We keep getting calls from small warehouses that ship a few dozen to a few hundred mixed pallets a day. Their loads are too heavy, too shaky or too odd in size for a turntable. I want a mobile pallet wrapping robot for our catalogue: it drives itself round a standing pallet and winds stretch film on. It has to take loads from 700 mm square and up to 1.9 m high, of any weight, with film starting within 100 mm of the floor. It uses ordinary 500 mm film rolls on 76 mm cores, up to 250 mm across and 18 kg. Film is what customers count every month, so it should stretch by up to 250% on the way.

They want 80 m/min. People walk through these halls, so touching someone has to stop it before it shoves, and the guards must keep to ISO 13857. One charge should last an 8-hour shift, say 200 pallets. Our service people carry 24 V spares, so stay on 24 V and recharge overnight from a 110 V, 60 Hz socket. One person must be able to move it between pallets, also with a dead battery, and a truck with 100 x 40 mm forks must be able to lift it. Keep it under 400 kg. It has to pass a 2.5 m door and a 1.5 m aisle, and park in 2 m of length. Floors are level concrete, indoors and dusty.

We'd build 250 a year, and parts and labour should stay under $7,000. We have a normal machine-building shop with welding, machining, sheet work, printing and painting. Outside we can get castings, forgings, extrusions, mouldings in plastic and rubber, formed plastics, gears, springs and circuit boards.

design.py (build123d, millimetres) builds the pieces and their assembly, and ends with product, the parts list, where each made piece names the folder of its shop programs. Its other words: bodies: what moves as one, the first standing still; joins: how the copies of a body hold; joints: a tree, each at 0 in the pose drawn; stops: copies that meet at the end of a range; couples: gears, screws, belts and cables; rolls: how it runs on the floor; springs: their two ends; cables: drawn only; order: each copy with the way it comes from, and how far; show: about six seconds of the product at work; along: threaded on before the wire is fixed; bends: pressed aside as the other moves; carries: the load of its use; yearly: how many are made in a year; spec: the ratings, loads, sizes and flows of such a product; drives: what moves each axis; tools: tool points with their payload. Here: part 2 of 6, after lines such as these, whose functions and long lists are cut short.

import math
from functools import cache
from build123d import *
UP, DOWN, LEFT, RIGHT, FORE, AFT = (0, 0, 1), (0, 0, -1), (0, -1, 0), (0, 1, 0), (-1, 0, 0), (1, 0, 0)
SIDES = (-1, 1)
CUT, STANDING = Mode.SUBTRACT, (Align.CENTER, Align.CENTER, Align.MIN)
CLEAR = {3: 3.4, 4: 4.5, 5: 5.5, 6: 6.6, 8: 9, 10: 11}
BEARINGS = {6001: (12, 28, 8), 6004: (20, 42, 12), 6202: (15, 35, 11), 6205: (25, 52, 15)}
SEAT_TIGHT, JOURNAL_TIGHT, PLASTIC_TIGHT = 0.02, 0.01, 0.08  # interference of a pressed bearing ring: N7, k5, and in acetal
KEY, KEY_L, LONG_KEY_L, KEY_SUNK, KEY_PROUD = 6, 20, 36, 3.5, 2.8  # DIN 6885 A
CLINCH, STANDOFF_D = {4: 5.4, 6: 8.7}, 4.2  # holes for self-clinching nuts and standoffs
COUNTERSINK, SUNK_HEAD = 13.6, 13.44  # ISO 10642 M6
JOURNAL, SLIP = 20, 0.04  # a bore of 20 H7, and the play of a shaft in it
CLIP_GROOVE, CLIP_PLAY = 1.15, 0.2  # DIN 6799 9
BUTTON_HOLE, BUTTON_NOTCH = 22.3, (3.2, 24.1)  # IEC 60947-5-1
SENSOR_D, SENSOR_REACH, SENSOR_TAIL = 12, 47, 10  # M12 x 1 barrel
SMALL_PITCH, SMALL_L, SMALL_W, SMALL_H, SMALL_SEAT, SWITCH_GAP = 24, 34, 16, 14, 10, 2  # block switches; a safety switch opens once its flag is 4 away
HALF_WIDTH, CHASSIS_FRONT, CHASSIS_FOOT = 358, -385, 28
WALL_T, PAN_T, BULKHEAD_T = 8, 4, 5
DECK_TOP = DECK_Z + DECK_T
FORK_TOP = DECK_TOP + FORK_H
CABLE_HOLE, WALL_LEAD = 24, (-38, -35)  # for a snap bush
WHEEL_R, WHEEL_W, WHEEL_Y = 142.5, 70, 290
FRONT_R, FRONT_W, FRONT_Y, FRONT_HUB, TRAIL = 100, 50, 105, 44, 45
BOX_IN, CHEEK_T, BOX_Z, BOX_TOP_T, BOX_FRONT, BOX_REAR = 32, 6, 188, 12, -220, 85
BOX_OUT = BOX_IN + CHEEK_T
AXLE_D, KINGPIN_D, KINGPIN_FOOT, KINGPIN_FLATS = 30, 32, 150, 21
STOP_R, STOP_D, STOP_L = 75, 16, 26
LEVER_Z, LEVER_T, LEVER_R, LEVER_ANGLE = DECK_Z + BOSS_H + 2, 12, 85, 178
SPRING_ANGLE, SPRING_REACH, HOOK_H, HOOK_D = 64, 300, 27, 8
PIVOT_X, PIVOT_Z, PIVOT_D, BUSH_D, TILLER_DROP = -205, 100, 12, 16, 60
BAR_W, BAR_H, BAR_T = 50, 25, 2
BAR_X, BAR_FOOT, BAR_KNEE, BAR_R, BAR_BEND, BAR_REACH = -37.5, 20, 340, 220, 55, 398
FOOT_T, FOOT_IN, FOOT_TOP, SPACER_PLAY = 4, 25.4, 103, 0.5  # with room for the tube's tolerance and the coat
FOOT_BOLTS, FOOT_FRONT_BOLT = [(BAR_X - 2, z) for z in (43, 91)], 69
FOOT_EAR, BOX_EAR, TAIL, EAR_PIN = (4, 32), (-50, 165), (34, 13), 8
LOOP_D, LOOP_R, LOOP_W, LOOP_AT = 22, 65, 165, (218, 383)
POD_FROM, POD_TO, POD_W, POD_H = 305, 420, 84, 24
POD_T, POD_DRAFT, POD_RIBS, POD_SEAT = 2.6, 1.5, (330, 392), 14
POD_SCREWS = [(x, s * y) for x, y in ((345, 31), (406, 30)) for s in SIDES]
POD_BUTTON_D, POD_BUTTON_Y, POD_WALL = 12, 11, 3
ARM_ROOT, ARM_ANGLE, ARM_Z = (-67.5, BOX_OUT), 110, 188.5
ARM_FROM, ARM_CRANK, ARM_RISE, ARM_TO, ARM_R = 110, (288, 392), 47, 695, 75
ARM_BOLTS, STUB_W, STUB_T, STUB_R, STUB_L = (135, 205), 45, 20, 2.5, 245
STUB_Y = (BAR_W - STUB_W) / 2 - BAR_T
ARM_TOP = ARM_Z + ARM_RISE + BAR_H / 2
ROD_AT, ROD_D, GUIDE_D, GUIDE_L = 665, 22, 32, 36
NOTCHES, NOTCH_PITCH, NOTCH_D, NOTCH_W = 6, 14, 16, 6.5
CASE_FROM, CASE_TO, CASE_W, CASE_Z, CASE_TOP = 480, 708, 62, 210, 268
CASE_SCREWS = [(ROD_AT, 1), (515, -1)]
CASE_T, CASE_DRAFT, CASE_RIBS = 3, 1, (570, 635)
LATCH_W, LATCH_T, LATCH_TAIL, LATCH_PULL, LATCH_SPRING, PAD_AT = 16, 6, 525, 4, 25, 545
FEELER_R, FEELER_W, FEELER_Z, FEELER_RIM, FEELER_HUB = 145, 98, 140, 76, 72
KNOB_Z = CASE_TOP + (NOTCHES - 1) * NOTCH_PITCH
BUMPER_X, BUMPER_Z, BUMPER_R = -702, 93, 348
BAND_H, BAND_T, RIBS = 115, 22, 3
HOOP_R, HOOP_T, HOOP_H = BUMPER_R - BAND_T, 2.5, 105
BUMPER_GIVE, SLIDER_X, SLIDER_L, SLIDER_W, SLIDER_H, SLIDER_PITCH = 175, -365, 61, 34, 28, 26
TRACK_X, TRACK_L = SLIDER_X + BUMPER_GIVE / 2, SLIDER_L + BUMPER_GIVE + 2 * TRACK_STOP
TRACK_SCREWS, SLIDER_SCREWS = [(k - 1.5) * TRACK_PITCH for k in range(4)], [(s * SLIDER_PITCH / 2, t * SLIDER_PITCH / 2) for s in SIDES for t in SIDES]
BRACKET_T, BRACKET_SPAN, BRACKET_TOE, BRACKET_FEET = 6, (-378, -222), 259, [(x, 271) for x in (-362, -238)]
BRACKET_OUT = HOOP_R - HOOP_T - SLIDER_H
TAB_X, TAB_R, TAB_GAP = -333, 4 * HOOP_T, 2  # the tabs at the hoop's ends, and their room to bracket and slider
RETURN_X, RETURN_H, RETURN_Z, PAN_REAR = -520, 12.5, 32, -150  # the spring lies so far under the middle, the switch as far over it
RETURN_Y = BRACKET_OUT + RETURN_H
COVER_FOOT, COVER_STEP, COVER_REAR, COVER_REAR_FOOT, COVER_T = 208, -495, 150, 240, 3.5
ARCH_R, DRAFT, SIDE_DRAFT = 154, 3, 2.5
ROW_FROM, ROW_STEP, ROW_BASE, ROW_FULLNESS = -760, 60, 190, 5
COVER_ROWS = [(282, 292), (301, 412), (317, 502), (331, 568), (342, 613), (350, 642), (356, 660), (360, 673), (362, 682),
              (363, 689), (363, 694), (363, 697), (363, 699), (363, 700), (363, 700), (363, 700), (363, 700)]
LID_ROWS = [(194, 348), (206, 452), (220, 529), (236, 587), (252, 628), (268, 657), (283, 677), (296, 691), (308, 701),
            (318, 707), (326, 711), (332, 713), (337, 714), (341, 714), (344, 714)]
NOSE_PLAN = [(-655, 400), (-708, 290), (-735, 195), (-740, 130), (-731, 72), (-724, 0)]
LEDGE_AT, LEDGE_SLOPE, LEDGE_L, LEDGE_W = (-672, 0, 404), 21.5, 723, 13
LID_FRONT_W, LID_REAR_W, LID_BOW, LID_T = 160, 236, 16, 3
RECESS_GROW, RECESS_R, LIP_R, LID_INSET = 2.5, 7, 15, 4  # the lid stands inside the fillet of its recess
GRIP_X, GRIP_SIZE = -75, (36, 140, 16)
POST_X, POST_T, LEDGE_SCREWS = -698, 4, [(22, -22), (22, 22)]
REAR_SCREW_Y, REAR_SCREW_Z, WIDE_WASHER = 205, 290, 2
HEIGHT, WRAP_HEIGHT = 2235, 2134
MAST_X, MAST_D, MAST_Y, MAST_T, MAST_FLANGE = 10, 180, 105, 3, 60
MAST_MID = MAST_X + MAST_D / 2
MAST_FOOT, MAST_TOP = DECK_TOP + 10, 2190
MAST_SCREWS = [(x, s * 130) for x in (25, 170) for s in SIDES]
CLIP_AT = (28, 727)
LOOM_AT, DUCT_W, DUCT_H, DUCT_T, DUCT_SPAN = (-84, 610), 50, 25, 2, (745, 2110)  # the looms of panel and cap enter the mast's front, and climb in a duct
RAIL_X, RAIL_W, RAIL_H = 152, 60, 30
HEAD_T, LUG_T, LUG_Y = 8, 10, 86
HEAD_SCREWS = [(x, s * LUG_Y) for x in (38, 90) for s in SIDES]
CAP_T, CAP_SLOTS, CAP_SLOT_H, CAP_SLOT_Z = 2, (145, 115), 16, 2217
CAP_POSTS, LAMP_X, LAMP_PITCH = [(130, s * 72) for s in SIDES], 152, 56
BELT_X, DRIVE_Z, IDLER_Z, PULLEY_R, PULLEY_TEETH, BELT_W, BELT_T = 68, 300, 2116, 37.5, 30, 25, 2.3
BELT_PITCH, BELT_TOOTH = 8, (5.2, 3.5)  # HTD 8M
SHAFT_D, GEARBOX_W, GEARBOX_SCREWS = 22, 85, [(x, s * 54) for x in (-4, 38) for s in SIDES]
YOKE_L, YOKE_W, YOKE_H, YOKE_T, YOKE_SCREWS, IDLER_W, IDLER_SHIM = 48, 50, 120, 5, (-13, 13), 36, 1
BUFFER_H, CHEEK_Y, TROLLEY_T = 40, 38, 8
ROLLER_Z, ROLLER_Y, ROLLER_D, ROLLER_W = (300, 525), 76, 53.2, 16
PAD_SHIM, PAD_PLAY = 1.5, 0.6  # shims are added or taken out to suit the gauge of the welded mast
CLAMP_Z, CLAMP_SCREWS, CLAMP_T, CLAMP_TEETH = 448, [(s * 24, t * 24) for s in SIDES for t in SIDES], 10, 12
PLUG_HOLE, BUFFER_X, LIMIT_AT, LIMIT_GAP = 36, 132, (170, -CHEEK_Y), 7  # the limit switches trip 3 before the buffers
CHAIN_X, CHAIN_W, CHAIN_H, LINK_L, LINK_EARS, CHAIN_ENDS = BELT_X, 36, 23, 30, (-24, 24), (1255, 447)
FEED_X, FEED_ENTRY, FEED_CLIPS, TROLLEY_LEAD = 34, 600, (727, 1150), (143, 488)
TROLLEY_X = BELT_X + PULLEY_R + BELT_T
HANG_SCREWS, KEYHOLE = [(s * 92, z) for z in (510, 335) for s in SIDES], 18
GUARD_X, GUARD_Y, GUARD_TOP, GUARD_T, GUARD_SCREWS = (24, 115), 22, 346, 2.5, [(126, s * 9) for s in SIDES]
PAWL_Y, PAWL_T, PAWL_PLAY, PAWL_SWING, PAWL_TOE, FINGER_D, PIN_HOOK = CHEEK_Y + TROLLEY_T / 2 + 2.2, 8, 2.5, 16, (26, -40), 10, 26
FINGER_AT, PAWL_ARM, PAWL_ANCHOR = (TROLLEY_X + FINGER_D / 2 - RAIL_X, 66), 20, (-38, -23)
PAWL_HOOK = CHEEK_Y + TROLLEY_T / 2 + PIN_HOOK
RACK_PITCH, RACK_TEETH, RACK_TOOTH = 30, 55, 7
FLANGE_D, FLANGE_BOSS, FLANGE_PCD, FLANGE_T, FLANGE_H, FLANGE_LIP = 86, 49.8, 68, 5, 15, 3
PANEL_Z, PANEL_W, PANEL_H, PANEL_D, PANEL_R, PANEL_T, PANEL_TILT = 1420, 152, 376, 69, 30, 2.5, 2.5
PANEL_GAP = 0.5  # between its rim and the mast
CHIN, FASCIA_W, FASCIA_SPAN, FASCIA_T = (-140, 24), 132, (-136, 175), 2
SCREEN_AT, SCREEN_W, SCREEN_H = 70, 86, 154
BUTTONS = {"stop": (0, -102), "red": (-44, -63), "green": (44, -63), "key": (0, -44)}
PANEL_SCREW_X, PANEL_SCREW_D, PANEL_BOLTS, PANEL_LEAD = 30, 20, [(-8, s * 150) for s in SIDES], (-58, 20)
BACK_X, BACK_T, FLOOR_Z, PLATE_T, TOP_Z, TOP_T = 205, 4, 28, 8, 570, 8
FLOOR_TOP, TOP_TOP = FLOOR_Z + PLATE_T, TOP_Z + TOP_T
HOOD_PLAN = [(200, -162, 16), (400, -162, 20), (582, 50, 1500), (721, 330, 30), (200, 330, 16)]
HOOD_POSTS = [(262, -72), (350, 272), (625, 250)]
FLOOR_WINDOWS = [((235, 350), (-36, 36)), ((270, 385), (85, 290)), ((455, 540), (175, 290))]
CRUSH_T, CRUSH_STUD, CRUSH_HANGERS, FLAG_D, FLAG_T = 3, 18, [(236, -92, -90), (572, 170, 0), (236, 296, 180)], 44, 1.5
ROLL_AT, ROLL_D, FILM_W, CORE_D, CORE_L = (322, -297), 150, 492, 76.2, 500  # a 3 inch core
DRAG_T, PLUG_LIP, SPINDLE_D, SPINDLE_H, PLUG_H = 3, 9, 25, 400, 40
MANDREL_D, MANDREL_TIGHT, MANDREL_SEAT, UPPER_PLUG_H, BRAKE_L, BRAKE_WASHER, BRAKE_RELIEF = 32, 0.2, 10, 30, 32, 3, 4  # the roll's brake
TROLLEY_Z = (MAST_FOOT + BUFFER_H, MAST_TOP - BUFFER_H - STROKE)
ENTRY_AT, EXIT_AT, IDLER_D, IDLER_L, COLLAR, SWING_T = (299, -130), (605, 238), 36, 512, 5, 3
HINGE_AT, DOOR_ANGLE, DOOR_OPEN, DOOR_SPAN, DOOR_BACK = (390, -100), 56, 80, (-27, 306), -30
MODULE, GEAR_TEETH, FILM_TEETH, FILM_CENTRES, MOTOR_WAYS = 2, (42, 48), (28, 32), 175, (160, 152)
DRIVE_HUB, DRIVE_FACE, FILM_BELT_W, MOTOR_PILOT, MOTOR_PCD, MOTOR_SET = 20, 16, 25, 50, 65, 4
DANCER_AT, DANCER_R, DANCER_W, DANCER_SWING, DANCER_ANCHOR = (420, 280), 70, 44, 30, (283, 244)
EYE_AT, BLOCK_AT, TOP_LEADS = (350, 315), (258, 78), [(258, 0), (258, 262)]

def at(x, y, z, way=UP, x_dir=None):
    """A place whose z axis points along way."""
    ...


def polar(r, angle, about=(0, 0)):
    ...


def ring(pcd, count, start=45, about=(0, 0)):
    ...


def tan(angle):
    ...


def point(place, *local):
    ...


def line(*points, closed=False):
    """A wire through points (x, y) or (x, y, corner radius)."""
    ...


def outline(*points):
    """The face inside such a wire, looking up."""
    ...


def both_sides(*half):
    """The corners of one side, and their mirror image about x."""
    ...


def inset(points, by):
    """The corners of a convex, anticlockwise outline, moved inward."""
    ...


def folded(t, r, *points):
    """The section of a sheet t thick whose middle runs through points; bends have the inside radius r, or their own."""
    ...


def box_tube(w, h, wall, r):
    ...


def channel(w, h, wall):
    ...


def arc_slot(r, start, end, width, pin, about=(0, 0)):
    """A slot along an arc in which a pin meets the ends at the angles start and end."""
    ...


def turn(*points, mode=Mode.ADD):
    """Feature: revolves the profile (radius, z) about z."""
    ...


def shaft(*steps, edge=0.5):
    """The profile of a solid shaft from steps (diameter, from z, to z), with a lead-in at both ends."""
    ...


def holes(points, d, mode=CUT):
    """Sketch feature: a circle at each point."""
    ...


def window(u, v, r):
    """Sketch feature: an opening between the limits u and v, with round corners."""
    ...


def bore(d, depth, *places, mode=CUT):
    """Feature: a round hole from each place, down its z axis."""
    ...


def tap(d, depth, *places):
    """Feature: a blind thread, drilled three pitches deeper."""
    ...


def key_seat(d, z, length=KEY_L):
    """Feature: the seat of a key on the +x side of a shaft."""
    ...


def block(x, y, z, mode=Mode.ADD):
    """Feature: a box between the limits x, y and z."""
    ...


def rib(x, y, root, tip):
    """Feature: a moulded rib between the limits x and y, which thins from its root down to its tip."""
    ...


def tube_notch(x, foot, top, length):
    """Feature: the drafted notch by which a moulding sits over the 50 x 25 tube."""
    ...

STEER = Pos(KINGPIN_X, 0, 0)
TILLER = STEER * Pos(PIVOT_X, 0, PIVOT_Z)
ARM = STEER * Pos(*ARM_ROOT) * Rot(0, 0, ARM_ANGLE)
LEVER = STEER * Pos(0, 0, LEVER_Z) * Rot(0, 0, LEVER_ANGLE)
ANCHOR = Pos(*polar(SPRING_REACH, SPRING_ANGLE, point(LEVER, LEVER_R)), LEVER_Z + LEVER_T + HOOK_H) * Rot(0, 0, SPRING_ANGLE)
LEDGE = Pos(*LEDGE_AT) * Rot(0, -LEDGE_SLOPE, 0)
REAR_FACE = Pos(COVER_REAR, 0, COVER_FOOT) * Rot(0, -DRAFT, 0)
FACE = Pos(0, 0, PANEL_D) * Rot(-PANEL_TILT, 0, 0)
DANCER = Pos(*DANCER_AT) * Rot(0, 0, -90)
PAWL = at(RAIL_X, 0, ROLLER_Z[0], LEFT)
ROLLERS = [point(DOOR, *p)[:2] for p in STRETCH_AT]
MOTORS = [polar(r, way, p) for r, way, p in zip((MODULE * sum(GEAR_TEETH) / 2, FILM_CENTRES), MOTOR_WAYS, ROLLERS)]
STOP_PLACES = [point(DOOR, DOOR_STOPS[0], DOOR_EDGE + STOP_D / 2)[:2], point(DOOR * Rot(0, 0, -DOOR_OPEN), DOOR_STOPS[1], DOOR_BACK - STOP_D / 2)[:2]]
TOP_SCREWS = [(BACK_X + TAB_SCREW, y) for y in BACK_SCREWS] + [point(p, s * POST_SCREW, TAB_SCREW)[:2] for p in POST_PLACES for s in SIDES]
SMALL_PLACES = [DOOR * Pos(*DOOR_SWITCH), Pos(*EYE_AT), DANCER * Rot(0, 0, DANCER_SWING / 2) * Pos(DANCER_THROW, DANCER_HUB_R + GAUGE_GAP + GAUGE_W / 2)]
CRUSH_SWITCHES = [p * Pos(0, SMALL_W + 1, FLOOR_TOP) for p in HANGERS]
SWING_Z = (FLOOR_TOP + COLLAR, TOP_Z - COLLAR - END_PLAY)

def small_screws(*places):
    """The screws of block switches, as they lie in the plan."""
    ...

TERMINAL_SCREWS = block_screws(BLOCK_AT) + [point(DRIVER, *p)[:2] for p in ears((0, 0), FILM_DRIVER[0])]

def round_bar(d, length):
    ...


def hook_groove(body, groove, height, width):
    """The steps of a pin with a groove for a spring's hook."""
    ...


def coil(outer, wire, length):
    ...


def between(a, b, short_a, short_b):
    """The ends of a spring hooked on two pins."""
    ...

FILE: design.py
# Springs: outside diameter, wire, active coils, free length, and their two ends. The lengths stop short of the pins
SPRINGS = {
    "Steering spring": (52, 6, 22, 180, between(point(LEVER, LEVER_R, 0, LEVER_T + HOOK_H), point(ANCHOR, 0), 9.6, 12.1)),
    # 14 N m on the lowered tiller, whose weight gives 11
    "Tiller spring": (33, 5, 18, 135, between(point(TILLER, FOOT_EAR[0], 0, FOOT_EAR[1]), point(STEER, BOX_EAR[0], 0, BOX_EAR[1]), 6.25, 10.25)),
    # 30 to 150 N in the film
    "Dancer spring": (21, 3, 30, 117, between(point(DANCER, DANCER_R, 0, SWING_Z[1] + PIN_HOOK), (*DANCER_ANCHOR, TOP_TOP + PIN_HOOK), 6.25, 6.25)),
    # 30 N on the belt
    "Catch spring": (12, 1.4, 20, 46, between(point(PAWL, *FINGER_AT, -PAWL_HOOK), point(PAWL, *PAWL_ANCHOR, -PAWL_HOOK), 5.7, 5.7)),
    # the pair lets the bumper trip at 35 N, and pulls with 130 at the end of its slide
    "Bumper spring": (22, 1.8, 46, 120, between((TAB_X, -RETURN_Y, BUMPER_Z - RETURN_Z), (RETURN_X, -RETURN_Y, BUMPER_Z - RETURN_Z), 2, 8)),
    # 300 N on the roll's plugs: 3.2 N m, or 40 N in the film, of the 30 with which the slow roller grips 220
    "Brake spring": (32, 4, 4, 42, tuple((*ROLL_AT, FLOOR_TOP + DRAG_T + SPINDLE_H + UPPER_PLUG_H + BRAKE_WASHER + z) for z in (0, BRAKE_L))),
    "Latch spring": (6, 0.7, 12, 33, (point(ARM, LATCH_TAIL, 0, ARM_TOP + 3.2), point(ARM, LATCH_TAIL - LATCH_SPRING, 0, ARM_TOP + 3.2))),
}


def spring(name):
    outer, wire, _, _, ends = SPRINGS[name]
    return coil(outer, wire, math.dist(*ends))


def make_steering_spring():
    return spring("Steering spring")


def make_tiller_spring():
    return spring("Tiller spring")


def make_dancer_spring():
    return spring("Dancer spring")


def make_catch_spring():
    return spring("Catch spring")


def make_bumper_spring():
    return spring("Bumper spring")


def make_brake_spring():
    return spring("Brake spring")


def make_latch_spring():
    return spring("Latch spring")


FRONT_SEAT = FRONT_Y + (FRONT_W - FRONT_HUB) / 2


def make_front_axle():
    end = FRONT_SEAT + FRONT_HUB - 0.5
    with BuildPart() as axle:
        turn(*shaft((JOURNAL, -end, -FRONT_SEAT), (26, -FRONT_SEAT, 4 - FRONT_SEAT), (AXLE_D, 4 - FRONT_SEAT, FRONT_SEAT - 4), (26, FRONT_SEAT - 4, FRONT_SEAT), (JOURNAL, FRONT_SEAT, end)))
        tap(8, 18, at(0, 0, end), at(0, 0, -end, DOWN))
    return axle.part


# ======================================================================== Tiller
def make_tiller_bar():
    reach = BAR_R * tan(BAR_BEND / 2)
    knee = (BAR_X, BAR_KNEE + reach)
    with BuildPart() as bar:
        path = Plane.XZ * line((BAR_X, BAR_FOOT), (*knee, BAR_R), polar(reach + BAR_REACH, 90 - BAR_BEND, knee))
        sweep(Pos(BAR_X, 0, BAR_FOOT) * box_tube(BAR_H, BAR_W, BAR_T, 2 * BAR_T), path)
        bore(CLEAR[8], BAR_W, *(at(x, -BAR_W / 2, z, LEFT) for x, z in FOOT_BOLTS))
        bore(CLEAR[6], BAR_H, at(BAR_X - BAR_H / 2, 0, FOOT_FRONT_BOLT, FORE))
    return bar.part


def make_grip_loop():
    with BuildPart() as loop:
        with BuildSketch(Plane.XZ.offset(-BAR_W / 2)):
            with Locations((LOOP_AT[0], 0)):
                Circle(LOOP_D / 2)
                Circle(LOOP_D / 2 - 2, mode=CUT)
        sweep(path=line((LOOP_AT[0], BAR_W / 2), (LOOP_AT[0], LOOP_W, LOOP_R), (LOOP_AT[1], LOOP_W, LOOP_R), (LOOP_AT[1], BAR_W / 2)))
    return loop.part


FOOT_FACE = BAR_X - BAR_H / 2 - FOOT_T


def make_tiller_foot():
    web, side, back = FOOT_FACE + FOOT_T / 2, FOOT_IN + FOOT_T / 2, BOX_FRONT - PIVOT_X
    with BuildPart() as foot:
        extrude(Pos(0, 0, -50) * folded(FOOT_T, FOOT_T, (20, -side), (web, -side), (web, side), (20, side)), 160)
        with BuildSketch(Plane.XZ):
            add(outline((FOOT_FACE - 1, 5), (FOOT_FACE + 12, 5), (-8, -TAIL[0] - 8, 6), (TAIL[1], -TAIL[0] - 8, 2), (TAIL[1], FOOT_EAR[1] + 9, 8),
                        (back, 52, 4), (back, FOOT_TOP, 2), (FOOT_FACE - 1, FOOT_TOP)))
            holes([(0, 0)], BUSH_D)
            holes([FOOT_EAR], EAR_PIN + 0.2)
            holes(FOOT_BOLTS, CLEAR[8])
        extrude(amount=50, both=True, mode=Mode.INTERSECT)
        bore(CLEAR[6], FOOT_T, at(FOOT_FACE, 0, FOOT_FRONT_BOLT, FORE))
    return foot.part


def make_tiller_bush():
    r, lip = BUSH_D / 2 + 0.02, BOX_IN - FOOT_IN - FOOT_T - 0.2
    with BuildPart() as bush:
        turn((PIVOT_D / 2 + 0.03, -FOOT_T - 3), (r - 0.4, -FOOT_T - 3), (r, -FOOT_T - 2.6), (r, 0), (11, 0), (11, lip), (PIVOT_D / 2 + 0.03, lip))
    return bush.part


def clip_pin(grip):
    """Bright bar h9, with a groove for an E-clip DIN 6799 9 at each end."""
    seat = grip / 2 + CLIP_PLAY
    with BuildPart() as pin:
        turn(*shaft((PIVOT_D, -seat - 4, -seat - CLIP_GROOVE), (9, -seat - CLIP_GROOVE, -seat), (PIVOT_D, -seat, seat), (9, seat, seat + CLIP_GROOVE), (PIVOT_D, seat + CLIP_GROOVE, seat + 4)))
    return pin.part


def make_tiller_pin():
    return clip_pin(2 * BOX_OUT)


def make_yoke_pin():
    return clip_pin(YOKE_W)


def pod_form(wall):
    with BuildPart() as form:
        with BuildSketch():
            add(outline(*both_sides((POD_FROM, BAR_W / 2 + 7, 6), (POD_FROM + 22, POD_W / 2, 6), (POD_TO - 8, POD_W / 2, 6), (POD_TO, POD_W / 2 - 10, 6))))
            offset(amount=-wall)
        extrude(amount=POD_H - wall, taper=POD_DRAFT)
        chamfer(form.edges().group_by(Axis.Z)[-1], 3 - 0.8 * wall)
    return form.part


def pod_half():
    with BuildPart() as pod:
        add(pod_form(0))
        add(pod_form(POD_T), mode=CUT)
        for x in POD_RIBS:
            rib((x - 0.8, x + 0.8), (-22, 22), POD_H - POD_T, BAR_H / 2)
        tube_notch(POD_FROM, 0, BAR_H / 2, 6)
        bore(LOOP_D + 0.6, POD_W, at(LOOP_AT[1], -POD_W / 2, 0, LEFT))
        bore(POD_BUTTON_D + 0.2, POD_WALL, *(at(POD_TO, s * POD_BUTTON_Y, 0, AFT) for s in SIDES))
        with Locations(*POD_SCREWS):
            Cone(3.4, 3.7, POD_H - POD_T, align=STANDING)
    return pod.part


def make_pod_top():
    with BuildPart() as pod:
        add(pod_half())
        with Locations(*POD_SCREWS):
            Cone(1.5, 1.3, POD_H - POD_T - 1, align=STANDING, mode=CUT)
    return pod.part


def pod_wells(wall=0):
    """The wells for the heads of the screws, or the cups round them."""
    with BuildPart() as wells:
        with Locations(*((*p, POD_SEAT - wall) for p in POD_SCREWS)):
            Cone(3.8 + wall, 4 + wall, POD_H - POD_SEAT, align=STANDING)
    return wells.part


def make_pod_bottom():
    with BuildPart() as pod:
        add(pod_half())
        add(pod_wells(1.9))
        add(pod_wells(), mode=CUT)
        with Locations(*POD_SCREWS):
            Cone(2.1, 1.95, POD_SEAT, align=STANDING, mode=CUT)
    return pod.part


# ======================================================================== Feeler
def make_arm_stub():
    """Flat bar with round edges, which clear the corners of the tube.."""
    with BuildPart() as stub:
        with BuildSketch(Plane.YZ.offset(-STUB_W)):
            with Locations((STUB_Y, 0)):
                RectangleRounded(STUB_W, STUB_T, STUB_R)
        extrude(amount=STUB_L + STUB_W)
        split(bisect_by=Plane((0, 0, 0), z_dir=polar(1, 90 - ARM_ANGLE)))
        tap(8, 16, *(at(u, STUB_Y + STUB_W / 2, 0, RIGHT) for u in ARM_BOLTS))
    return stub.part


def make_feeler_arm():
    with BuildPart() as arm:
        path = Plane.XZ * line((ARM_FROM, 0), (ARM_CRANK[0], 0, ARM_R), (ARM_CRANK[1], ARM_RISE, ARM_R), (ARM_TO, ARM_RISE))
        sweep(Plane.YZ.offset(ARM_FROM) * box_tube(BAR_W, BAR_H, BAR_T, 2 * BAR_T), path)
        bore(CLEAR[8], BAR_T, *(at(u, BAR_W / 2, 0, RIGHT) for u in ARM_BOLTS))
        bore(25, BAR_H, at(ROD_AT, 0, ARM_RISE + BAR_H / 2))
        bore(3.8, BAR_T, *(at(u, s * BAR_W / 2, ARM_RISE, (0, s, 0)) for u, s in CASE_SCREWS))
    return arm.part


def make_rod_guide():
    r = ROD_D / 2
    with BuildPart() as guide:
        turn((r + 0.5, -GUIDE_L), (GUIDE_D / 2, -GUIDE_L), (GUIDE_D / 2, -BAR_H), (12.45, -BAR_H), (12.45, 0), (r, 0), (r, 0.5 - GUIDE_L))
    return guide.part


HUB_Z = (FEELER_Z - FEELER_HUB / 2, FEELER_Z + FEELER_HUB / 2)


def make_feeler_rod():
    d, steps, z = ROD_D - 0.1, [], ARM_TOP - GUIDE_L
    for k in range(NOTCHES):
        low = ARM_TOP + k * NOTCH_PITCH + LATCH_T - NOTCH_W
        steps += [(d, z, low), (NOTCH_D, low, low + NOTCH_W)]
        z = low + NOTCH_W
    with BuildPart() as rod:
        turn(*shaft((JOURNAL, HUB_Z[0] + 0.5, HUB_Z[1]), (26, HUB_Z[1], ARM_TOP - GUIDE_L), *steps, (d, z, KNOB_Z)))
        tap(8, 18, at(0, 0, KNOB_Z), at(0, 0, HUB_Z[0] + 0.5, DOWN))
    return rod.part


def case_form(wall):
    half = CASE_W / 2 + 0.4
    with BuildPart() as form:
        with BuildSketch(Plane.XY.offset(CASE_Z)):
            add(outline(*both_sides((CASE_FROM + wall, half - wall, 14 - wall), (CASE_TO - wall, half - wall, 18 - wall))))
        extrude(amount=CASE_TOP - CASE_Z - wall, taper=CASE_DRAFT)
        chamfer(form.edges().group_by(Axis.Z)[-1], 1.5 - wall / 3)
    return form.part


def case_moulding():
    """Ribs under the roof guide the bolt, stop it, pocket its spring, and bear on the sides of the arm."""
    roof, seat = CASE_TOP - CASE_T, LATCH_TAIL - LATCH_SPRING + 0.1
    with BuildPart() as case:
        add(case_form(0))
        add(case_form(CASE_T), mode=CUT)
        for s in SIDES:
            rib((LATCH_TAIL, ROD_AT - 16), (s * (LATCH_W / 2 + 0.1), s * (LATCH_W / 2 + 2)), roof, ARM_TOP)
            rib((seat - 1, LATCH_TAIL - LATCH_PULL + 0.1), (s * 3.2, s * 5), roof, ARM_TOP)
            for x in (u + k * 4 for u, _ in CASE_SCREWS for k in SIDES):
                rib((x - 1, x + 1), (s * BAR_W / 2, s * (CASE_W / 2 - 1.5)), roof, ARM_TOP - BAR_H + 1)
        rib((seat - 2, seat), (-6, 6), roof, ARM_TOP)
        rib((seat + 10, seat + 12), (-4, 4), roof, ARM_TOP + 6.6)
        for x in CASE_RIBS:
            rib((x - 1, x + 1), (-LATCH_W / 2 - 1, LATCH_W / 2 + 1), roof, ARM_TOP + LATCH_T + 0.3)
        tube_notch(CASE_FROM, CASE_Z, ARM_TOP, 10)
        block((PAD_AT - 7 - LATCH_PULL - 0.3, PAD_AT + 7.3), (-7.3, 7.3), (roof, CASE_TOP), mode=CUT)
        bore(ROD_D + 1, CASE_T, at(ROD_AT, 0, CASE_TOP))
    return case.part


def make_latch_case():
    with BuildPart() as case:
        add(case_moulding())
        bore(CLEAR[5], CASE_T + 2, *(at(u, s * (CASE_W / 2 + 1), ARM_Z + ARM_RISE, (0, s, 0)) for u, s in CASE_SCREWS))
    return case.part


def make_latch_bolt():
    with BuildPart() as bolt:
        with BuildSketch():
            add(outline(*both_sides((LATCH_TAIL, LATCH_W / 2, 1), (ROD_AT - NOTCH_D / 2, LATCH_W / 2, 1))))
            holes([(PAD_AT, 0)], 5)
        extrude(amount=LATCH_T)
    return bolt.part


def make_thumb_pad():
    low = CASE_TOP + 0.3
    with BuildPart() as pad:
        with BuildSketch(Plane.XY.offset(low)):
            add(outline(*both_sides((CASE_FROM + 6, CASE_W / 2 - 3, 12), (PAD_AT + 25, CASE_W / 2 - 3, 4))))
        extrude(amount=3)
        block((PAD_AT - 7, PAD_AT + 7), (-7, 7), (ARM_TOP + LATCH_T, low))
        bore(CLEAR[5], 20, at(PAD_AT, 0, low + 3))
        bore(10, low + 3 - (ARM_TOP + LATCH_T + 11), at(PAD_AT, 0, low + 3))
    return pad.part


# ======================================================================== Bumper
def hoop_path(r, end):
    return [(end - BUMPER_X, -r), (-r, -r), (-r, r), (end - BUMPER_X, r)]


def make_bumper_hoop():
    """A spring strip, stiff enough to hand a slanting hit on to its guides. Each end has two tabs: one takes the spring, the other is the switch's flag."""
    r, tab, toe = HOOP_R - HOOP_T / 2, TAB_X + HOOP_T / 2, BRACKET_OUT + TAB_GAP
    first, second, third, last = hoop_path(r, tab)
    with BuildPart() as hoop:
        extrude(folded(HOOP_T, TAB_R, (first[0], -toe), first, (*second, HOOP_R - HOOP_T), (*third, HOOP_R - HOOP_T), last, (last[0], toe)), HOOP_H / 2, both=True)
        block((TAB_X - TAB_R - 1 - BUMPER_X, TAB_X + HOOP_T - BUMPER_X), (-HOOP_R, HOOP_R), [s * (SLIDER_W / 2 + TAB_GAP) for s in SIDES], mode=CUT)
        bore(CLEAR[4], HOOP_T, *(at(SLIDER_X + x - BUMPER_X, s * HOOP_R, z, (0, s, 0)) for s in SIDES for x, z in SLIDER_SCREWS))
        bore(4, HOOP_T, *(at(TAB_X - BUMPER_X, s * (RETURN_Y - 2), s * RETURN_Z, FORE) for s in SIDES))
    return hoop.part


def make_bumper_band():
    """Three ribs."""
    rib, section = BAND_H / RIBS, [(0, -BAND_H / 2)]
    for k in range(RIBS):
        low = k * rib - BAND_H / 2
        section += [(7, low + 1.5 * (k > 0)), (BAND_T, low + 5, 11), (BAND_T, low + rib - 5, 11), (7, low + rib - 1.5 * (k < RIBS - 1))]
    first, second, third, last = hoop_path(HOOP_R, CHASSIS_FRONT)
    with BuildPart() as band:
        sweep(Plane((*last, 0), x_dir=RIGHT, z_dir=AFT) * outline(*section, (0, BAND_H / 2)), line(last, (*third, HOOP_R), (*second, HOOP_R), first))
    return band.part


# Places on the outer face of the left bracket.
BUMPER_SWITCH = at(TAB_X - SWITCH_GAP - SMALL_L / 2, -BRACKET_OUT, RETURN_Z, LEFT)
BUMPER_PIN, TRACK = at(RETURN_X, -BRACKET_OUT, -RETURN_Z, LEFT), at(TRACK_X, -BRACKET_OUT, 0, LEFT)


def make_bumper_bracket():
    """A channel inside the hoop, about the bumper's mid height."""
    y, half, (front, rear) = BRACKET_T / 2 - BRACKET_OUT, BUMPER_Z - CHASSIS_FOOT - PAN_T, BRACKET_SPAN
    z, nose, web, seat = half - BRACKET_T / 2, RETURN_X - 12, RETURN_Z + 12, SLIDER_W / 2 - 3
    with BuildPart() as bracket:
        extrude(Plane.YZ.offset(front) * folded(BRACKET_T, BRACKET_T, (-BRACKET_TOE, -z), (y, -z), (y, z), (-BRACKET_TOE, z)), rear - front)
        with BuildSketch(Plane.XZ.offset(BRACKET_OUT)):
            add(outline((nose, -web, 10), (rear, -web), (TRACK_X + TRACK_L / 2, -seat, 6), (TRACK_X + TRACK_L / 2, seat, 6), (rear, web), (front, web),
                        (TRACK_X - TRACK_L / 2 - 6, seat, 10), (nose, 12 - RETURN_Z, 10)))
        extrude(amount=-BRACKET_T)
        bore(8, BRACKET_T, *(at(x, -foot, s * half, (0, 0, s)) for x, foot in BRACKET_FEET for s in SIDES))
        bore(CLEAR[5], BRACKET_T, *(TRACK * Pos(x, 0) for x in TRACK_SCREWS))
        bore(HOOK_D + 0.2, BRACKET_T, BUMPER_PIN)
        bore(4, BRACKET_T, *(BUMPER_SWITCH * Pos(s * SMALL_PITCH / 2, 0) for s in SIDES))
        bore(CLEAR[8], BRACKET_T, BUMPER_SWITCH)
    return bracket.part


# ======================================================================== Cover and lid
def arches(rows):
    """Points of the arch at each row: a full ellipse whose sides lean in."""
    out = []
    for k, (half, top) in enumerate(rows):
        arch = []
        for step in range(25):
            c, s = polar(1, step * 7.5)
            r = (abs(c) ** ROW_FULLNESS + abs(s) ** ROW_FULLNESS) ** (-1 / ROW_FULLNESS)
            rise = (top - ROW_BASE) * r * s
            arch.append(Vector(ROW_FROM + k * ROW_STEP, (half - rise * tan(SIDE_DRAFT)) * r * c, ROW_BASE + rise))
        out.append(arch)
    return out


def hull(rows, wall):
    """The solid under the arches, a wall's thickness smaller."""
    def lofted(sections):
        return Solid.make_loft([Wire([Edge.make_spline(s, parameters=list(range(len(s)))), Edge.make_line(s[-1], s[0])]) for s in sections])

    outer = lofted(arches(rows))
    if not wall:
        return outer
    skin = outer.faces().sort_by(SortBy.AREA)[-1]
    flat = [[(p, Vector(0, n.Y, n.Z)) for p in arch for n in [skin.normal_at(p)]] for arch in arches(rows)]
    return lofted([[p - n * (wall / n.dot(n)) for p, n in arch] for arch in flat])


def cover_plan(z, wall):
    lean = (z - COVER_FOOT) * tan(DRAFT) + wall
    nose = [Vector(x + lean, y, z) for x, y in both_sides(*NOSE_PLAN[::-1])[len(NOSE_PLAN) - 1::-1] + [(x, -y) for x, y in NOSE_PLAN[-2::-1]]]
    rear = [Vector(COVER_REAR - lean, p.Y, z) for p in (nose[-1], nose[0])]
    return Wire([Edge.make_spline(nose), *Wire.make_polygon([nose[-1], *rear, nose[0]], close=False).edges()])


def lid_plan(height, grow, rear_lean):
    """The lid's outline at a height over the ledge."""
    rear = LEDGE_L + height * tan(rear_lean)
    corners = [(-6, 0, 700), (LID_BOW, -LID_FRONT_W, 45), (LEDGE_L / 2, -LID_REAR_W + 18, 1500), (rear, -LID_REAR_W, 20),
               (rear, LID_REAR_W, 20), (LEDGE_L / 2, LID_REAR_W - 18, 1500), (LID_BOW, LID_FRONT_W, 45)]
    return LEDGE * Pos(0, 0, height) * outline(*inset(corners, -grow))


def lid_prism(floor, grow, draft):
    """Walls rising from the ledge; in the cover the rear one stands upright, to leave the tool."""
    lean = LEDGE_SLOPE + 1.5 if draft > 0 else 0
    return Solid.make_loft([lid_plan(h, grow + h * tan(draft), lean).outer_wire() for h in (floor, 190)], ruled=True)


def long_edges(solid, test):
    skin = solid.faces().sort_by(SortBy.AREA)[-1]
    return [e for e in skin.edges() if test(e.bounding_box())]


@cache
def cover_form(wall):
    """The cover's outside, or with a wall its inside, which is the forming tool."""
    with BuildPart() as form:
        add(hull(COVER_ROWS, wall))
        add(Solid.make_loft([cover_plan(z, wall) for z in (COVER_FOOT, 720)], ruled=True), mode=Mode.INTERSECT)
        fillet(long_edges(form.part, lambda b: b.max.X < -500 and b.max.Z > 300), 34 - wall)
        fillet(long_edges(form.part, lambda b: b.min.X > 50), 14 - wall)
        recess = lid_prism(-wall, RECESS_GROW + wall, 1)
        add(recess.fillet(RECESS_R + wall, recess.faces().sort_by(Axis(LEDGE))[0].edges()), mode=CUT)
        fillet(form.faces().sort_by(SortBy.AREA)[-1].inner_wires()[0].edges(), LIP_R - wall)
    return form.part.solid()


def hollow(outer, inner, up=UP):
    """The shell between two solids that stand on one plane."""
    feet = [s.faces().sort_by(Axis((0, 0, 0), up)).filter_by(GeomType.PLANE).filter_by(lambda f: f.normal_at().dot(Vector(up)) < -0.999)[0] for s in (outer, inner)]
    skins = [f for s, foot in zip((outer, inner), feet) for f in s.faces() if not f.is_same(foot)]
    return Solid(Shell([*skins, Face(feet[0].outer_wire(), [feet[1].outer_wire()])])).fix()


def hatch():
    """The opening in the ledge, in its own plane."""
    return outline(*both_sides((44, LID_FRONT_W + 5 - LEDGE_W, 30), (LEDGE_L / 2, LID_REAR_W - 18 - LEDGE_W, 800), (LEDGE_L - 45, LID_REAR_W - 2 - LEDGE_W, 30)))


def side_cut():
    """What is trimmed off each side, seen from the side: over the fork pockets and the wheel."""
    with BuildSketch() as cut:
        add(outline((COVER_STEP, COVER_FOOT - 20), (COVER_STEP, FORK_TOP + 1, 9), (0, FORK_TOP + 1), (0, COVER_REAR_FOOT), (COVER_REAR + 20, COVER_REAR_FOOT), (COVER_REAR + 20, COVER_FOOT - 20)))
        with BuildSketch():
            holes([(0, WHEEL_R)], 2 * ARCH_R, mode=Mode.ADD)
            with Locations((0, COVER_FOOT - 20)):
                Rectangle(400, 200, align=(Align.CENTER, Align.MIN), mode=Mode.INTERSECT)
    return cut.sketch


NOTCH_Y, NOTCH_X = MAST_Y + 5, MAST_X - 1
# The shell is trimmed lying on the opposite wall, so that each edge leans by that wall's draft.
SIDE_TRIMS = [Pos(0, s * HALF_WIDTH, COVER_FOOT) * Rot(90 - s * SIDE_DRAFT, 0, 0) * Pos(0, -COVER_FOOT, 0) for s in SIDES]
REAR_TRIM = Pos(COVER_REAR, 0, COVER_REAR_FOOT) * Rot(0, DRAFT, 0)


def make_cover():
    with BuildPart() as cover:
        add(hollow(cover_form(0), cover_form(COVER_T)))
        for place in SIDE_TRIMS:
            extrude(place * side_cut(), 42, both=True, mode=CUT)
        with Locations(REAR_TRIM):
            Box(2 * 42, 800, 60, align=(Align.CENTER, Align.CENTER, Align.MAX), mode=CUT)
        extrude(outline(*both_sides((NOTCH_X, NOTCH_Y, 5), (COVER_REAR + 10, NOTCH_Y))), 720, dir=UP, mode=CUT)
        extrude(LEDGE * hatch(), 6, both=True, mode=CUT)
        bore(CLEAR[6], 8, *(LEDGE * Pos(*p, 2) for p in LEDGE_SCREWS))
        bore(CLEAR[6], 8, *(REAR_FACE * at(2, s * REAR_SCREW_Y, REAR_SCREW_Z - COVER_FOOT, AFT) for s in SIDES))
    return cover.part


@cache
def lid_form(wall):
    """The lid's outside or inside, standing on the ledge's plane."""
    with BuildPart() as form:
        add(hull(LID_ROWS, wall))
        add(lid_prism(0, -LID_INSET - wall, -DRAFT), mode=Mode.INTERSECT)
        fillet(max(form.faces().filter_by(GeomType.PLANE, reverse=True), key=lambda f: f.area).edges(), 9 - wall)
    return form.part.solid().transform_shape(Matrix(LEDGE.inverse().wrapped.Transformation()))

def finger_slot():
    with BuildSketch() as slot:
        with Locations((GRIP_X, 0)):
            SlotOverall(GRIP_SIZE[1], GRIP_SIZE[0], rotation=90)
    return slot.sketch


def make_lid():
    with BuildPart() as lid:
        add(hollow(lid_form(0), lid_form(LID_T)))
        extrude(LEDGE.inverse() * Pos(0, 0, 690) * finger_slot(), 40, mode=CUT)
    return lid.part


# ======================================================================== Mast
def mast_channel():
    """Stock channel, with its back on y = 0."""
    with BuildPart() as mast:
        extrude(Pos(MAST_MID, 0, MAST_FOOT) * channel(MAST_D, MAST_FLANGE, MAST_T), MAST_TOP - MAST_FOOT)
    return mast.part


PANEL_HOLE = (MAST_MID + PANEL_LEAD[0], PANEL_Z + PANEL_LEAD[1])  # from the duct into the panel
LEFT_NUTS = ring(FLANGE_PCD, 4, about=(BELT_X, DRIVE_Z)) + [(MAST_MID + x, PANEL_Z + z) for x, z in PANEL_BOLTS]
RIGHT_NUTS = [(BELT_X + x, DRIVE_Z + z) for x, z in GEARBOX_SCREWS]


def make_left_mast():
    with BuildPart() as mast:
        add(mast_channel())
        for d, points in ((FLANGE_BOSS + 0.2, [(BELT_X, DRIVE_Z)]), (CLINCH[6], LEFT_NUTS), (CLEAR[8], [CLIP_AT]), (CABLE_HOLE, [PANEL_HOLE])):
            bore(d, MAST_T, *(at(x, 0, z, LEFT) for x, z in points))
        bore(CABLE_HOLE, MAST_T, at(MAST_X, MAST_Y + LOOM_AT[0], LOOM_AT[1], FORE))
    return mast.part


def make_right_mast():
    with BuildPart() as mast:
        add(mirror(mast_channel(), Plane.XZ, mode=Mode.PRIVATE))
        for d, points in ((CLINCH[6], RIGHT_NUTS), (30, [(BELT_X, DRIVE_Z)]), (PLUG_HOLE, [(FEED_X, FEED_ENTRY)]), (CLEAR[8], [(FEED_X, z) for z in FEED_CLIPS]),
                          (CLEAR[4], [(CHAIN_X + x, CHAIN_ENDS[0]) for x in LINK_EARS])):
            bore(d, MAST_T, *(at(x, 0, z, RIGHT) for x, z in points))
    return mast.part


def make_guide_rail():
    with BuildPart() as rail:
        extrude(channel(RAIL_W, RAIL_H, MAST_T), MAST_TOP - MAST_FOOT)
    return rail.part


def make_cable_duct():
    """An angle, stitch-welded across the left front corner of the mast: it shuts the looms off from trolley and drag chain.."""
    with BuildPart() as duct:
        extrude(outline((0, 0), (DUCT_W, 0), (DUCT_W, DUCT_T), (DUCT_T, DUCT_T), (DUCT_T, DUCT_H), (0, DUCT_H)), DUCT_SPAN[1] - DUCT_SPAN[0])
    return duct.part


WEB_L = (MAST_TOP - MAST_FOOT) / 2


def make_mast_web():
    """The grooved front of the mast, in two lengths to suit the brake, butt-welded and ground flush"""
    x, gap = MAST_X + MAST_T + 1, MAST_Y - MAST_FLANGE
    with BuildPart() as web:
        extrude(folded(2, 2, (x, -gap - 16), (x, 1 - gap), (x + 8, 17 - gap), (x + 8, gap - 17), (x, gap - 1), (x, gap + 16)), WEB_L)
    return web.part


def make_mast_foot():
    with BuildPart() as foot:
        with BuildSketch():
            add(outline(*both_sides((MAST_X - 8, 150, 8), (MAST_X + MAST_D + 5, 150, 8))))
            holes(MAST_SCREWS, CLEAR[10])
            holes([(BUFFER_X, s * CHEEK_Y) for s in SIDES], 8)
            holes([LIMIT_AT], SENSOR_D)
            holes(GUARD_SCREWS, 4)
        extrude(amount=MAST_FOOT - DECK_TOP)
    return foot.part


def make_mast_lug():
    front, half = MAST_X + MAST_T + 6, MAST_Y - MAST_T - LUG_Y
    with BuildPart() as lug:
        with BuildSketch():
            add(outline(*both_sides((front, half, 2), (106, half, 2))))
            holes([(x, 0) for x, y in HEAD_SCREWS if y > 0], 8)
        extrude(amount=-LUG_T)
    return lug.part


HEAD_LEAD = (40, -45)


def make_mast_head():
    with BuildPart() as head:
        with BuildSketch():
            with Locations((MAST_MID, 0)):
                RectangleRounded(MAST_D - 5, 2 * MAST_Y - 5, 4)
            holes(HEAD_SCREWS + [(BELT_X + x, 0) for x in YOKE_SCREWS], CLEAR[8])
            holes([(BUFFER_X, s * CHEEK_Y) for s in SIDES], 8)
            holes([LIMIT_AT], SENSOR_D)
            holes(CAP_POSTS, 6)
            holes([(LAMP_X + s * LAMP_PITCH / 2, 0) for s in SIDES], 4)
            holes([HEAD_LEAD], CABLE_HOLE)
        extrude(amount=HEAD_T)
    return head.part


def make_mast_cap():
    half_x, half_y, top, relief = (MAST_D - CAP_T) / 2, MAST_Y - CAP_T / 2, HEIGHT - MAST_TOP - CAP_T / 2, 2 * CAP_T + 0.5
    with BuildPart() as cap:
        extrude(Plane.XZ * folded(CAP_T, CAP_T, (-half_x, 0), (-half_x, top), (half_x, top), (half_x, 0)), MAST_Y - relief, both=True)
        extrude(Plane.YZ * folded(CAP_T, CAP_T, (-half_y, 0), (-half_y, top), (half_y, top), (half_y, 0)), MAST_D / 2 - relief, both=True)
        for plane, length in zip((Plane.YZ, Plane.XZ), CAP_SLOTS):
            with BuildSketch(plane):
                with Locations((0, CAP_SLOT_Z - MAST_TOP)):
                    RectangleRounded(length, CAP_SLOT_H, 6)
            extrude(amount=MAST_Y + 1, both=True, mode=CUT)
        bore(CLEAR[6], CAP_T, *(at(x - MAST_MID, y, HEIGHT - MAST_TOP) for x, y in CAP_POSTS))
    return cap.part


def make_light_window():
    with BuildPart() as pane:
        with BuildSketch():
            RectangleRounded(CAP_SLOTS[0] + 12, CAP_SLOT_H + 10, 2)
        extrude(amount=-3)
    return pane.part


# ======================================================================== Lift
FLANGE_SEAT = MAST_Y + FLANGE_T - FLANGE_H
LIFT_KEYS = (7, MAST_Y + GEARBOX_W / 2)


def make_bearing_flange():
    """For a 6004. z = 0 is the face that bears on the plate; the boss passes through it."""
    seat, low = BEARINGS[6004][1] - SEAT_TIGHT, FLANGE_T - FLANGE_H
    with BuildPart() as flange:
        turn((seat / 2 + 0.5, low), (FLANGE_BOSS / 2 - 0.5, low), (FLANGE_BOSS / 2, low + 0.5), (FLANGE_BOSS / 2, 0), (FLANGE_D / 2, 0), (FLANGE_D / 2, FLANGE_T - 0.5), (FLANGE_D / 2 - 0.5, FLANGE_T),
             (18.5, FLANGE_T), (18.5, FLANGE_T - FLANGE_LIP), (seat / 2, FLANGE_T - FLANGE_LIP), (seat / 2, low + 0.5))
        with Locations(*((*p, FLANGE_T) for p in ring(FLANGE_PCD, 4))):
            CounterSinkHole(CLEAR[6] / 2, COUNTERSINK / 2, FLANGE_T, 90)
    return flange.part


def make_lift_shaft():
    low, high = -FLANGE_SEAT - BEARINGS[6004][2] + 0.5, MAST_Y + GEARBOX_W - 0.5
    with BuildPart() as axle:
        turn(*shaft((JOURNAL + JOURNAL_TIGHT, low, -FLANGE_SEAT), (SHAFT_D, -FLANGE_SEAT, MAST_Y + 7), (JOURNAL - SLIP, MAST_Y + 7, high)))
        for d, z in zip((SHAFT_D, JOURNAL), LIFT_KEYS):
            key_seat(d, z, LONG_KEY_L)
        tap(8, 18, at(0, 0, high), at(0, 0, low, DOWN))
    return axle.part


def make_top_idler():
    seat, width = BEARINGS[6001][1] - SEAT_TIGHT, BEARINGS[6001][2]
    r, end, lane = seat / 2, IDLER_W / 2, BELT_W / 2 + 1.5
    half = [(r - 2, end - width), (r, end - width), (r, end - 0.5), (r + 0.5, end), (PULLEY_R + 4, end), (PULLEY_R + 4, lane), (PULLEY_R, lane)]
    with BuildPart() as idler:
        turn(*both_sides(*half))
    return idler.part


def make_idler_yoke():
    with BuildPart() as yoke:
        extrude(Plane.YZ * box_tube(YOKE_W, YOKE_H, YOKE_T, 8), YOKE_L / 2, both=True)
        bore(PIVOT_D + 0.1, YOKE_W, at(0, -YOKE_W / 2, 0, LEFT))
        bore(8, YOKE_T, *(at(x, 0, YOKE_H / 2) for x in YOKE_SCREWS))
    return yoke.part


def make_trolley_cheek():
    """Its nose takes the belt clamp and the end of the drag chain."""
    half, seat, tip, link = CLAMP_TEETH * BELT_PITCH / 2, TROLLEY_X - BELT_T - CLAMP_T, CHAIN_X + LINK_EARS[0] - 8, CHAIN_ENDS[1]
    finger, rear = ROLLER_Z[0] + FINGER_AT[1], point(PAWL * Rot(0, 0, -PAWL_PLAY), *FINGER_AT)[0] + FINGER_D / 2
    with BuildPart() as cheek:
        with BuildSketch(Plane.XZ):
            add(outline((TROLLEY_X, TROLLEY_Z[0], 3), (BACK_X - TROLLEY_T, TROLLEY_Z[0]), (BACK_X - TROLLEY_T, TROLLEY_Z[1], 3), (TROLLEY_X, TROLLEY_Z[1], 3),
                        (TROLLEY_X, CLAMP_Z + half, 3), (seat, CLAMP_Z + half, 3), (seat, link + 17, 3), (tip, link + 17, 4), (tip, link - 17, 4), (seat, link - 17, 3),
                        (seat, CLAMP_Z - half, 3), (TROLLEY_X, CLAMP_Z - half, 3)))
            window((TROLLEY_X - 10, rear), (finger - 18, finger + 10), 5)
            holes([(RAIL_X, z) for z in ROLLER_Z], JOURNAL + 0.2)
            holes([TROLLEY_LEAD], PLUG_HOLE)
            holes([(CHAIN_X + x, link) for x in LINK_EARS], 4)
            holes([point(PAWL, *PAWL_ANCHOR)[::2]], 6)
        extrude(amount=TROLLEY_T / 2, both=True)
    return cheek.part


def make_catch_pawl():
    """Its leg is drawn as it stands on a tooth, and turned back."""
    x, y = PAWL_TOE
    with BuildPart() as pawl:
        with BuildSketch():
            Circle(16)
            add(outline((x, y), (x - 12, y), (-10, -10), (10, -10)).rotate(Axis.Z, -PAWL_SWING))
            SlotCenterPoint(Vector(FINGER_AT) / 2, FINGER_AT, PAWL_ARM)
            holes([(0, 0)], JOURNAL + 0.4)
            holes([FINGER_AT], FINGER_D + 0.2)
        extrude(amount=PAWL_T)
    return pawl.part


def make_catch_finger():
    with BuildPart() as finger:
        turn(*shaft((FINGER_D, -BELT_W / 2 - 1.5, 0), *hook_groove(FINGER_D, 8.5, PAWL_HOOK, 3)))
    return finger.part


def make_catch_rack():
    root, back, top = RAIL_X + PAWL_TOE[0], MAST_X + MAST_D - MAST_T, MAST_FOOT + RACK_TEETH * RACK_PITCH
    teeth = [(x, MAST_FOOT + k * RACK_PITCH + z) for k in range(RACK_TEETH) for x, z in ((root, 0), (root, 12), (root - RACK_TOOTH, RACK_PITCH - 4), (root - RACK_TOOTH, RACK_PITCH))]
    with BuildPart() as rack:
        extrude(Plane.XZ * outline((back, MAST_FOOT), *teeth, (back, top)), PAWL_T, dir=LEFT)
    return rack.part


def make_pulley_guard():
    """Until it is screwed down, it lifts clear of the pulley, so that the belt can be threaded."""
    (front, rear), lane = GUARD_X, BELT_W / 2 + 2.5
    with BuildPart() as guard:
        block(GUARD_X, (-GUARD_Y, GUARD_Y), (MAST_FOOT, GUARD_TOP))
        block((rear, GUARD_SCREWS[0][0] + 8), (-18, 18), (MAST_FOOT, MAST_FOOT + 4))
        block((front, rear - GUARD_T), (GUARD_T - GUARD_Y, GUARD_Y - GUARD_T), (MAST_FOOT, GUARD_TOP - GUARD_T), mode=CUT)
        for x in ((front, front + 12), (TROLLEY_X - 8, TROLLEY_X + 3)):
            block(x, (-lane, lane), (GUARD_TOP - GUARD_T, GUARD_TOP), mode=CUT)
        for way, width in ((LEFT, SHAFT_D + 4), (RIGHT, 48)):
            with BuildSketch(Plane.XZ):
                SlotCenterPoint((BELT_X, MAST_FOOT), (BELT_X, DRIVE_Z), width)
            extrude(amount=GUARD_Y, dir=way, mode=CUT)
        bore(CLEAR[4], 4, *(at(*p, MAST_FOOT + 4) for p in GUARD_SCREWS))
    return guard.part


ROLLER_END = ROLLER_Y + BEARINGS[6202][2]


def make_trolley_axle():
    d, end = BEARINGS[6202][0], ROLLER_END - 0.5
    with BuildPart() as axle:
        turn(*shaft((d, -end, -ROLLER_Y), (JOURNAL, -ROLLER_Y, ROLLER_Y), (d, ROLLER_Y, end)))
        tap(6, 14, at(0, 0, end), at(0, 0, -end, DOWN))
    return axle.part


def make_trolley_roller():
    r, seat, width = ROLLER_D / 2, BEARINGS[6202][1] - PLASTIC_TIGHT, BEARINGS[6202][2]
    with BuildPart() as roller:
        turn((seat / 2, -2), (r - 1, -2), (r, -1), (r, ROLLER_W - 3), (r - 1, ROLLER_W - 2), (15, ROLLER_W - 2), (15, width), (seat / 2, width))
    return roller.part


PAD_H = MAST_Y - 2 * MAST_T - PAD_PLAY - PAD_SHIM - ROLLER_END


def make_side_pad():
    """Clamps the bearing, keeps the roller on it, and runs on the back of the rail."""
    with BuildPart() as pad:
        turn((CLEAR[6] / 2, 0), (10, 0), (10, 3.6), (18, 3.6), (18, PAD_H - 1), (17, PAD_H), (5.5, PAD_H), (5.5, 5), (CLEAR[6] / 2, 5))
    return pad.part


def make_belt_plate():
    """Comes in from behind once the belt is threaded, and presses its ends into the clamp."""
    with BuildPart() as plate:
        with BuildSketch(Plane.YZ):
            RectangleRounded(2 * CHEEK_Y - TROLLEY_T - 5, CLAMP_TEETH * BELT_PITCH, 6)
            holes(CLAMP_SCREWS, CLEAR[6])
        extrude(amount=TROLLEY_T)
    return plate.part


def belt_grooves():
    with BuildSketch(Plane.YZ) as grooves:
        with GridLocations(1, BELT_PITCH, 1, CLAMP_TEETH):
            SlotOverall(BELT_W + 7, BELT_TOOTH[0])
    return grooves.sketch


def make_belt_clamp():
    """Welded between the cheeks. Grips six teeth of each end of the belt."""
    with BuildPart() as clamp:
        with BuildSketch(Plane.YZ):
            RectangleRounded(2 * CHEEK_Y - TROLLEY_T, CLAMP_TEETH * BELT_PITCH, 4)
            holes(CLAMP_SCREWS, 6)
        extrude(amount=-CLAMP_T)
        extrude(belt_grooves(), BELT_TOOTH[1], dir=FORE, mode=CUT)
    return clamp.part


def make_trolley_plate():
    half = HANG_SCREWS[1][0] + 13
    with BuildPart() as plate:
        with BuildSketch(Plane.YZ):
            add(outline((-CHEEK_Y - 12, TROLLEY_Z[0], 8), (CHEEK_Y + 12, TROLLEY_Z[0], 8), (half, 315, 12), (half, 530, 12), (CHEEK_Y + 12, TOP_Z - 10, 8),
                        (-CHEEK_Y - 12, TOP_Z - 10, 8), (-half, 530, 12), (-half, 315, 12)))
            holes(HANG_SCREWS, 8)
            for span in ((CLAMP_Z - 52, TROLLEY_LEAD[1] + PLUG_HOLE / 2 + KEYHOLE + 2), (TROLLEY_Z[0] + 25, CLAMP_Z - 80)):
                window((-33, 33), span, 5)
        extrude(amount=-TROLLEY_T)
    return plate.part


# ======================================================================== Panel
@cache
def panel_form(wall):
    front = PANEL_D - wall
    chin = (CHIN[0] + wall * 0.23, front)
    with BuildPart() as form:
        with BuildSketch():
            RectangleRounded(PANEL_W - 2 * wall, PANEL_H - 2 * wall, PANEL_R - wall)
        extrude(amount=PANEL_D + 20, taper=DRAFT)
        with BuildSketch(Plane.YZ):
            low, high = point(FACE, 0, chin[0], -wall)[1:], point(FACE, 0, PANEL_H, -wall)[1:]
            add(outline(high, (*low, 30 - wall), polar(100, 180 + CHIN[1], low), (-PANEL_H, PANEL_GAP), (high[0], PANEL_GAP)))
        extrude(amount=PANEL_W, both=True, mode=Mode.INTERSECT)
        fillet([e for e in form.edges() if e.bounding_box().min.Z > 30 and abs(e.center().X) + abs(e.center().Y) / 3 > 55], 6 - wall)
    return form.part.solid()


def panel_openings():
    with BuildSketch() as openings:
        with Locations((0, SCREEN_AT)):
            RectangleRounded(SCREEN_W + 1, SCREEN_H + 1, 3.5)
        holes(list(BUTTONS.values()), BUTTON_HOLE, mode=Mode.ADD)
    return openings.sketch


PANEL_SCREWS = [Pos(x * PANEL_SCREW_X, s * (PANEL_H / 2 - PANEL_SCREW_D * tan(DRAFT)), PANEL_SCREW_D) * Rot(s * (DRAFT - 90), 0, 0) for s in SIDES for x in SIDES]


def make_panel_housing():
    with BuildPart() as housing:
        add(hollow(panel_form(0), panel_form(PANEL_T)))
        extrude(FACE * panel_openings(), 5, both=True, mode=CUT)
        bore(CLEAR[4], 5, *(p * Pos(0, 0, 1) for p in PANEL_SCREWS))
    return housing.part


def make_fascia():
    with BuildPart() as fascia:
        with BuildSketch():
            with Locations((0, sum(FASCIA_SPAN) / 2)):
                RectangleRounded(FASCIA_W, FASCIA_SPAN[1] - FASCIA_SPAN[0], 21)
            add(panel_openings(), mode=CUT)
            with Locations(*BUTTONS.values()):  # notches keep the operators from turning
                Rectangle(BUTTON_NOTCH[0], BUTTON_NOTCH[1] - BUTTON_HOLE / 2, align=(Align.CENTER, Align.MIN), mode=CUT)
        extrude(amount=FASCIA_T)
    return fascia.part


def make_panel_bracket():
    end = PANEL_H / 2 - PANEL_T - 1.01
    with BuildPart() as bracket:
        extrude(Plane.YZ * folded(2, 2, (30 * tan(DRAFT) - end, 30), (tan(DRAFT) - end, 1), (end - tan(DRAFT), 1), (end - 30 * tan(DRAFT), 30)), 40, both=True)
        bore(CLEAR[6], 2, *(at(*p, 2) for p in PANEL_BOLTS))
        bore(CLINCH[4], 8, *PANEL_SCREWS)
    return bracket.part


# ======================================================================== Carriage
def roller_holes():
    """Sketch feature: what the bottom and top plates share."""
    holes(ROLLERS, FLANGE_BOSS + 0.2)
    holes([p for roller in ROLLERS for p in ring(FLANGE_PCD, 4, about=roller)], 6)
    holes([ENTRY_AT, EXIT_AT, HINGE_AT, DANCER_AT], CLEAR[6])


def floor_plan():
    x, y = ROLL_AT
    return outline((BACK_X, -146, 20), (x - 52, y - 62, 58), (x + 62, y - 62, 58), (x + 62, -180, 10), (445, -180, 22), (445, -105, 30), (635, 165, 40), (635, 326, 40), (BACK_X, 326, 20))


def make_bottom_plate():
    with BuildPart() as plate:
        with BuildSketch():
            add(floor_plan())
            roller_holes()
            holes([ROLL_AT], CLEAR[10])
            holes(STOP_PLACES, STOP_D + 0.2)
            holes([p[:2] for p in CRUSH_HANGERS], CLINCH[6] + 1.3)
            holes(small_screws(*CRUSH_SWITCHES), 4)
            for x, y in FLOOR_WINDOWS:
                window(x, y, 15)
        extrude(amount=PLATE_T)
    return plate.part


def make_crush_plate():
    """It rises round the bearing flanges and screw heads under the carriage.."""
    with BuildPart() as plate:
        with BuildSketch():
            add(floor_plan())
            holes([p[:2] for p in CRUSH_HANGERS], CLINCH[6])
            holes([ROLL_AT], 20)
            holes(ROLLERS, FLANGE_D + 4)
            holes([ENTRY_AT, EXIT_AT, HINGE_AT, DANCER_AT], 14)
        extrude(amount=CRUSH_T)
    return plate.part


def make_door_stop():
    return round_bar(STOP_D, STOP_L)


def make_top_plate():
    with BuildPart() as plate:
        with BuildSketch():
            add(outline(*inset(HOOD_PLAN, 5)))
            roller_holes()
            holes(MOTORS[:1], MOTOR_PILOT + 0.2)  # the pilot fixes the centres of the gears
            holes(ring(MOTOR_PCD, 4, MOTOR_WAYS[0], MOTORS[0]), CLEAR[6])
            with Locations(Pos(*MOTORS[1]) * Rot(0, 0, MOTOR_WAYS[1])):  # slots set the belt's tension
                SlotCenterToCenter(MOTOR_SET, MOTOR_PILOT + 0.3, mode=CUT)
                SlotCenterToCenter(MOTOR_PCD + MOTOR_SET, CLEAR[6], mode=CUT)
                with GridLocations(1, MOTOR_PCD, 1, 2):
                    SlotCenterToCenter(MOTOR_SET, CLEAR[6], mode=CUT)
            holes(TOP_SCREWS + [point(p, 0)[:2] for p in SMALL_PLACES], CLEAR[6])
            holes([*HOOD_POSTS, DANCER_ANCHOR], 6)
            holes(small_screws(*SMALL_PLACES) + TERMINAL_SCREWS, 4)
            holes(TOP_LEADS, PLUG_HOLE)
            add(arc_slot(DANCER_R, -90, DANCER_SWING - 90, 11, 10, DANCER_AT), mode=CUT)
        extrude(amount=TOP_T)
    return plate.part
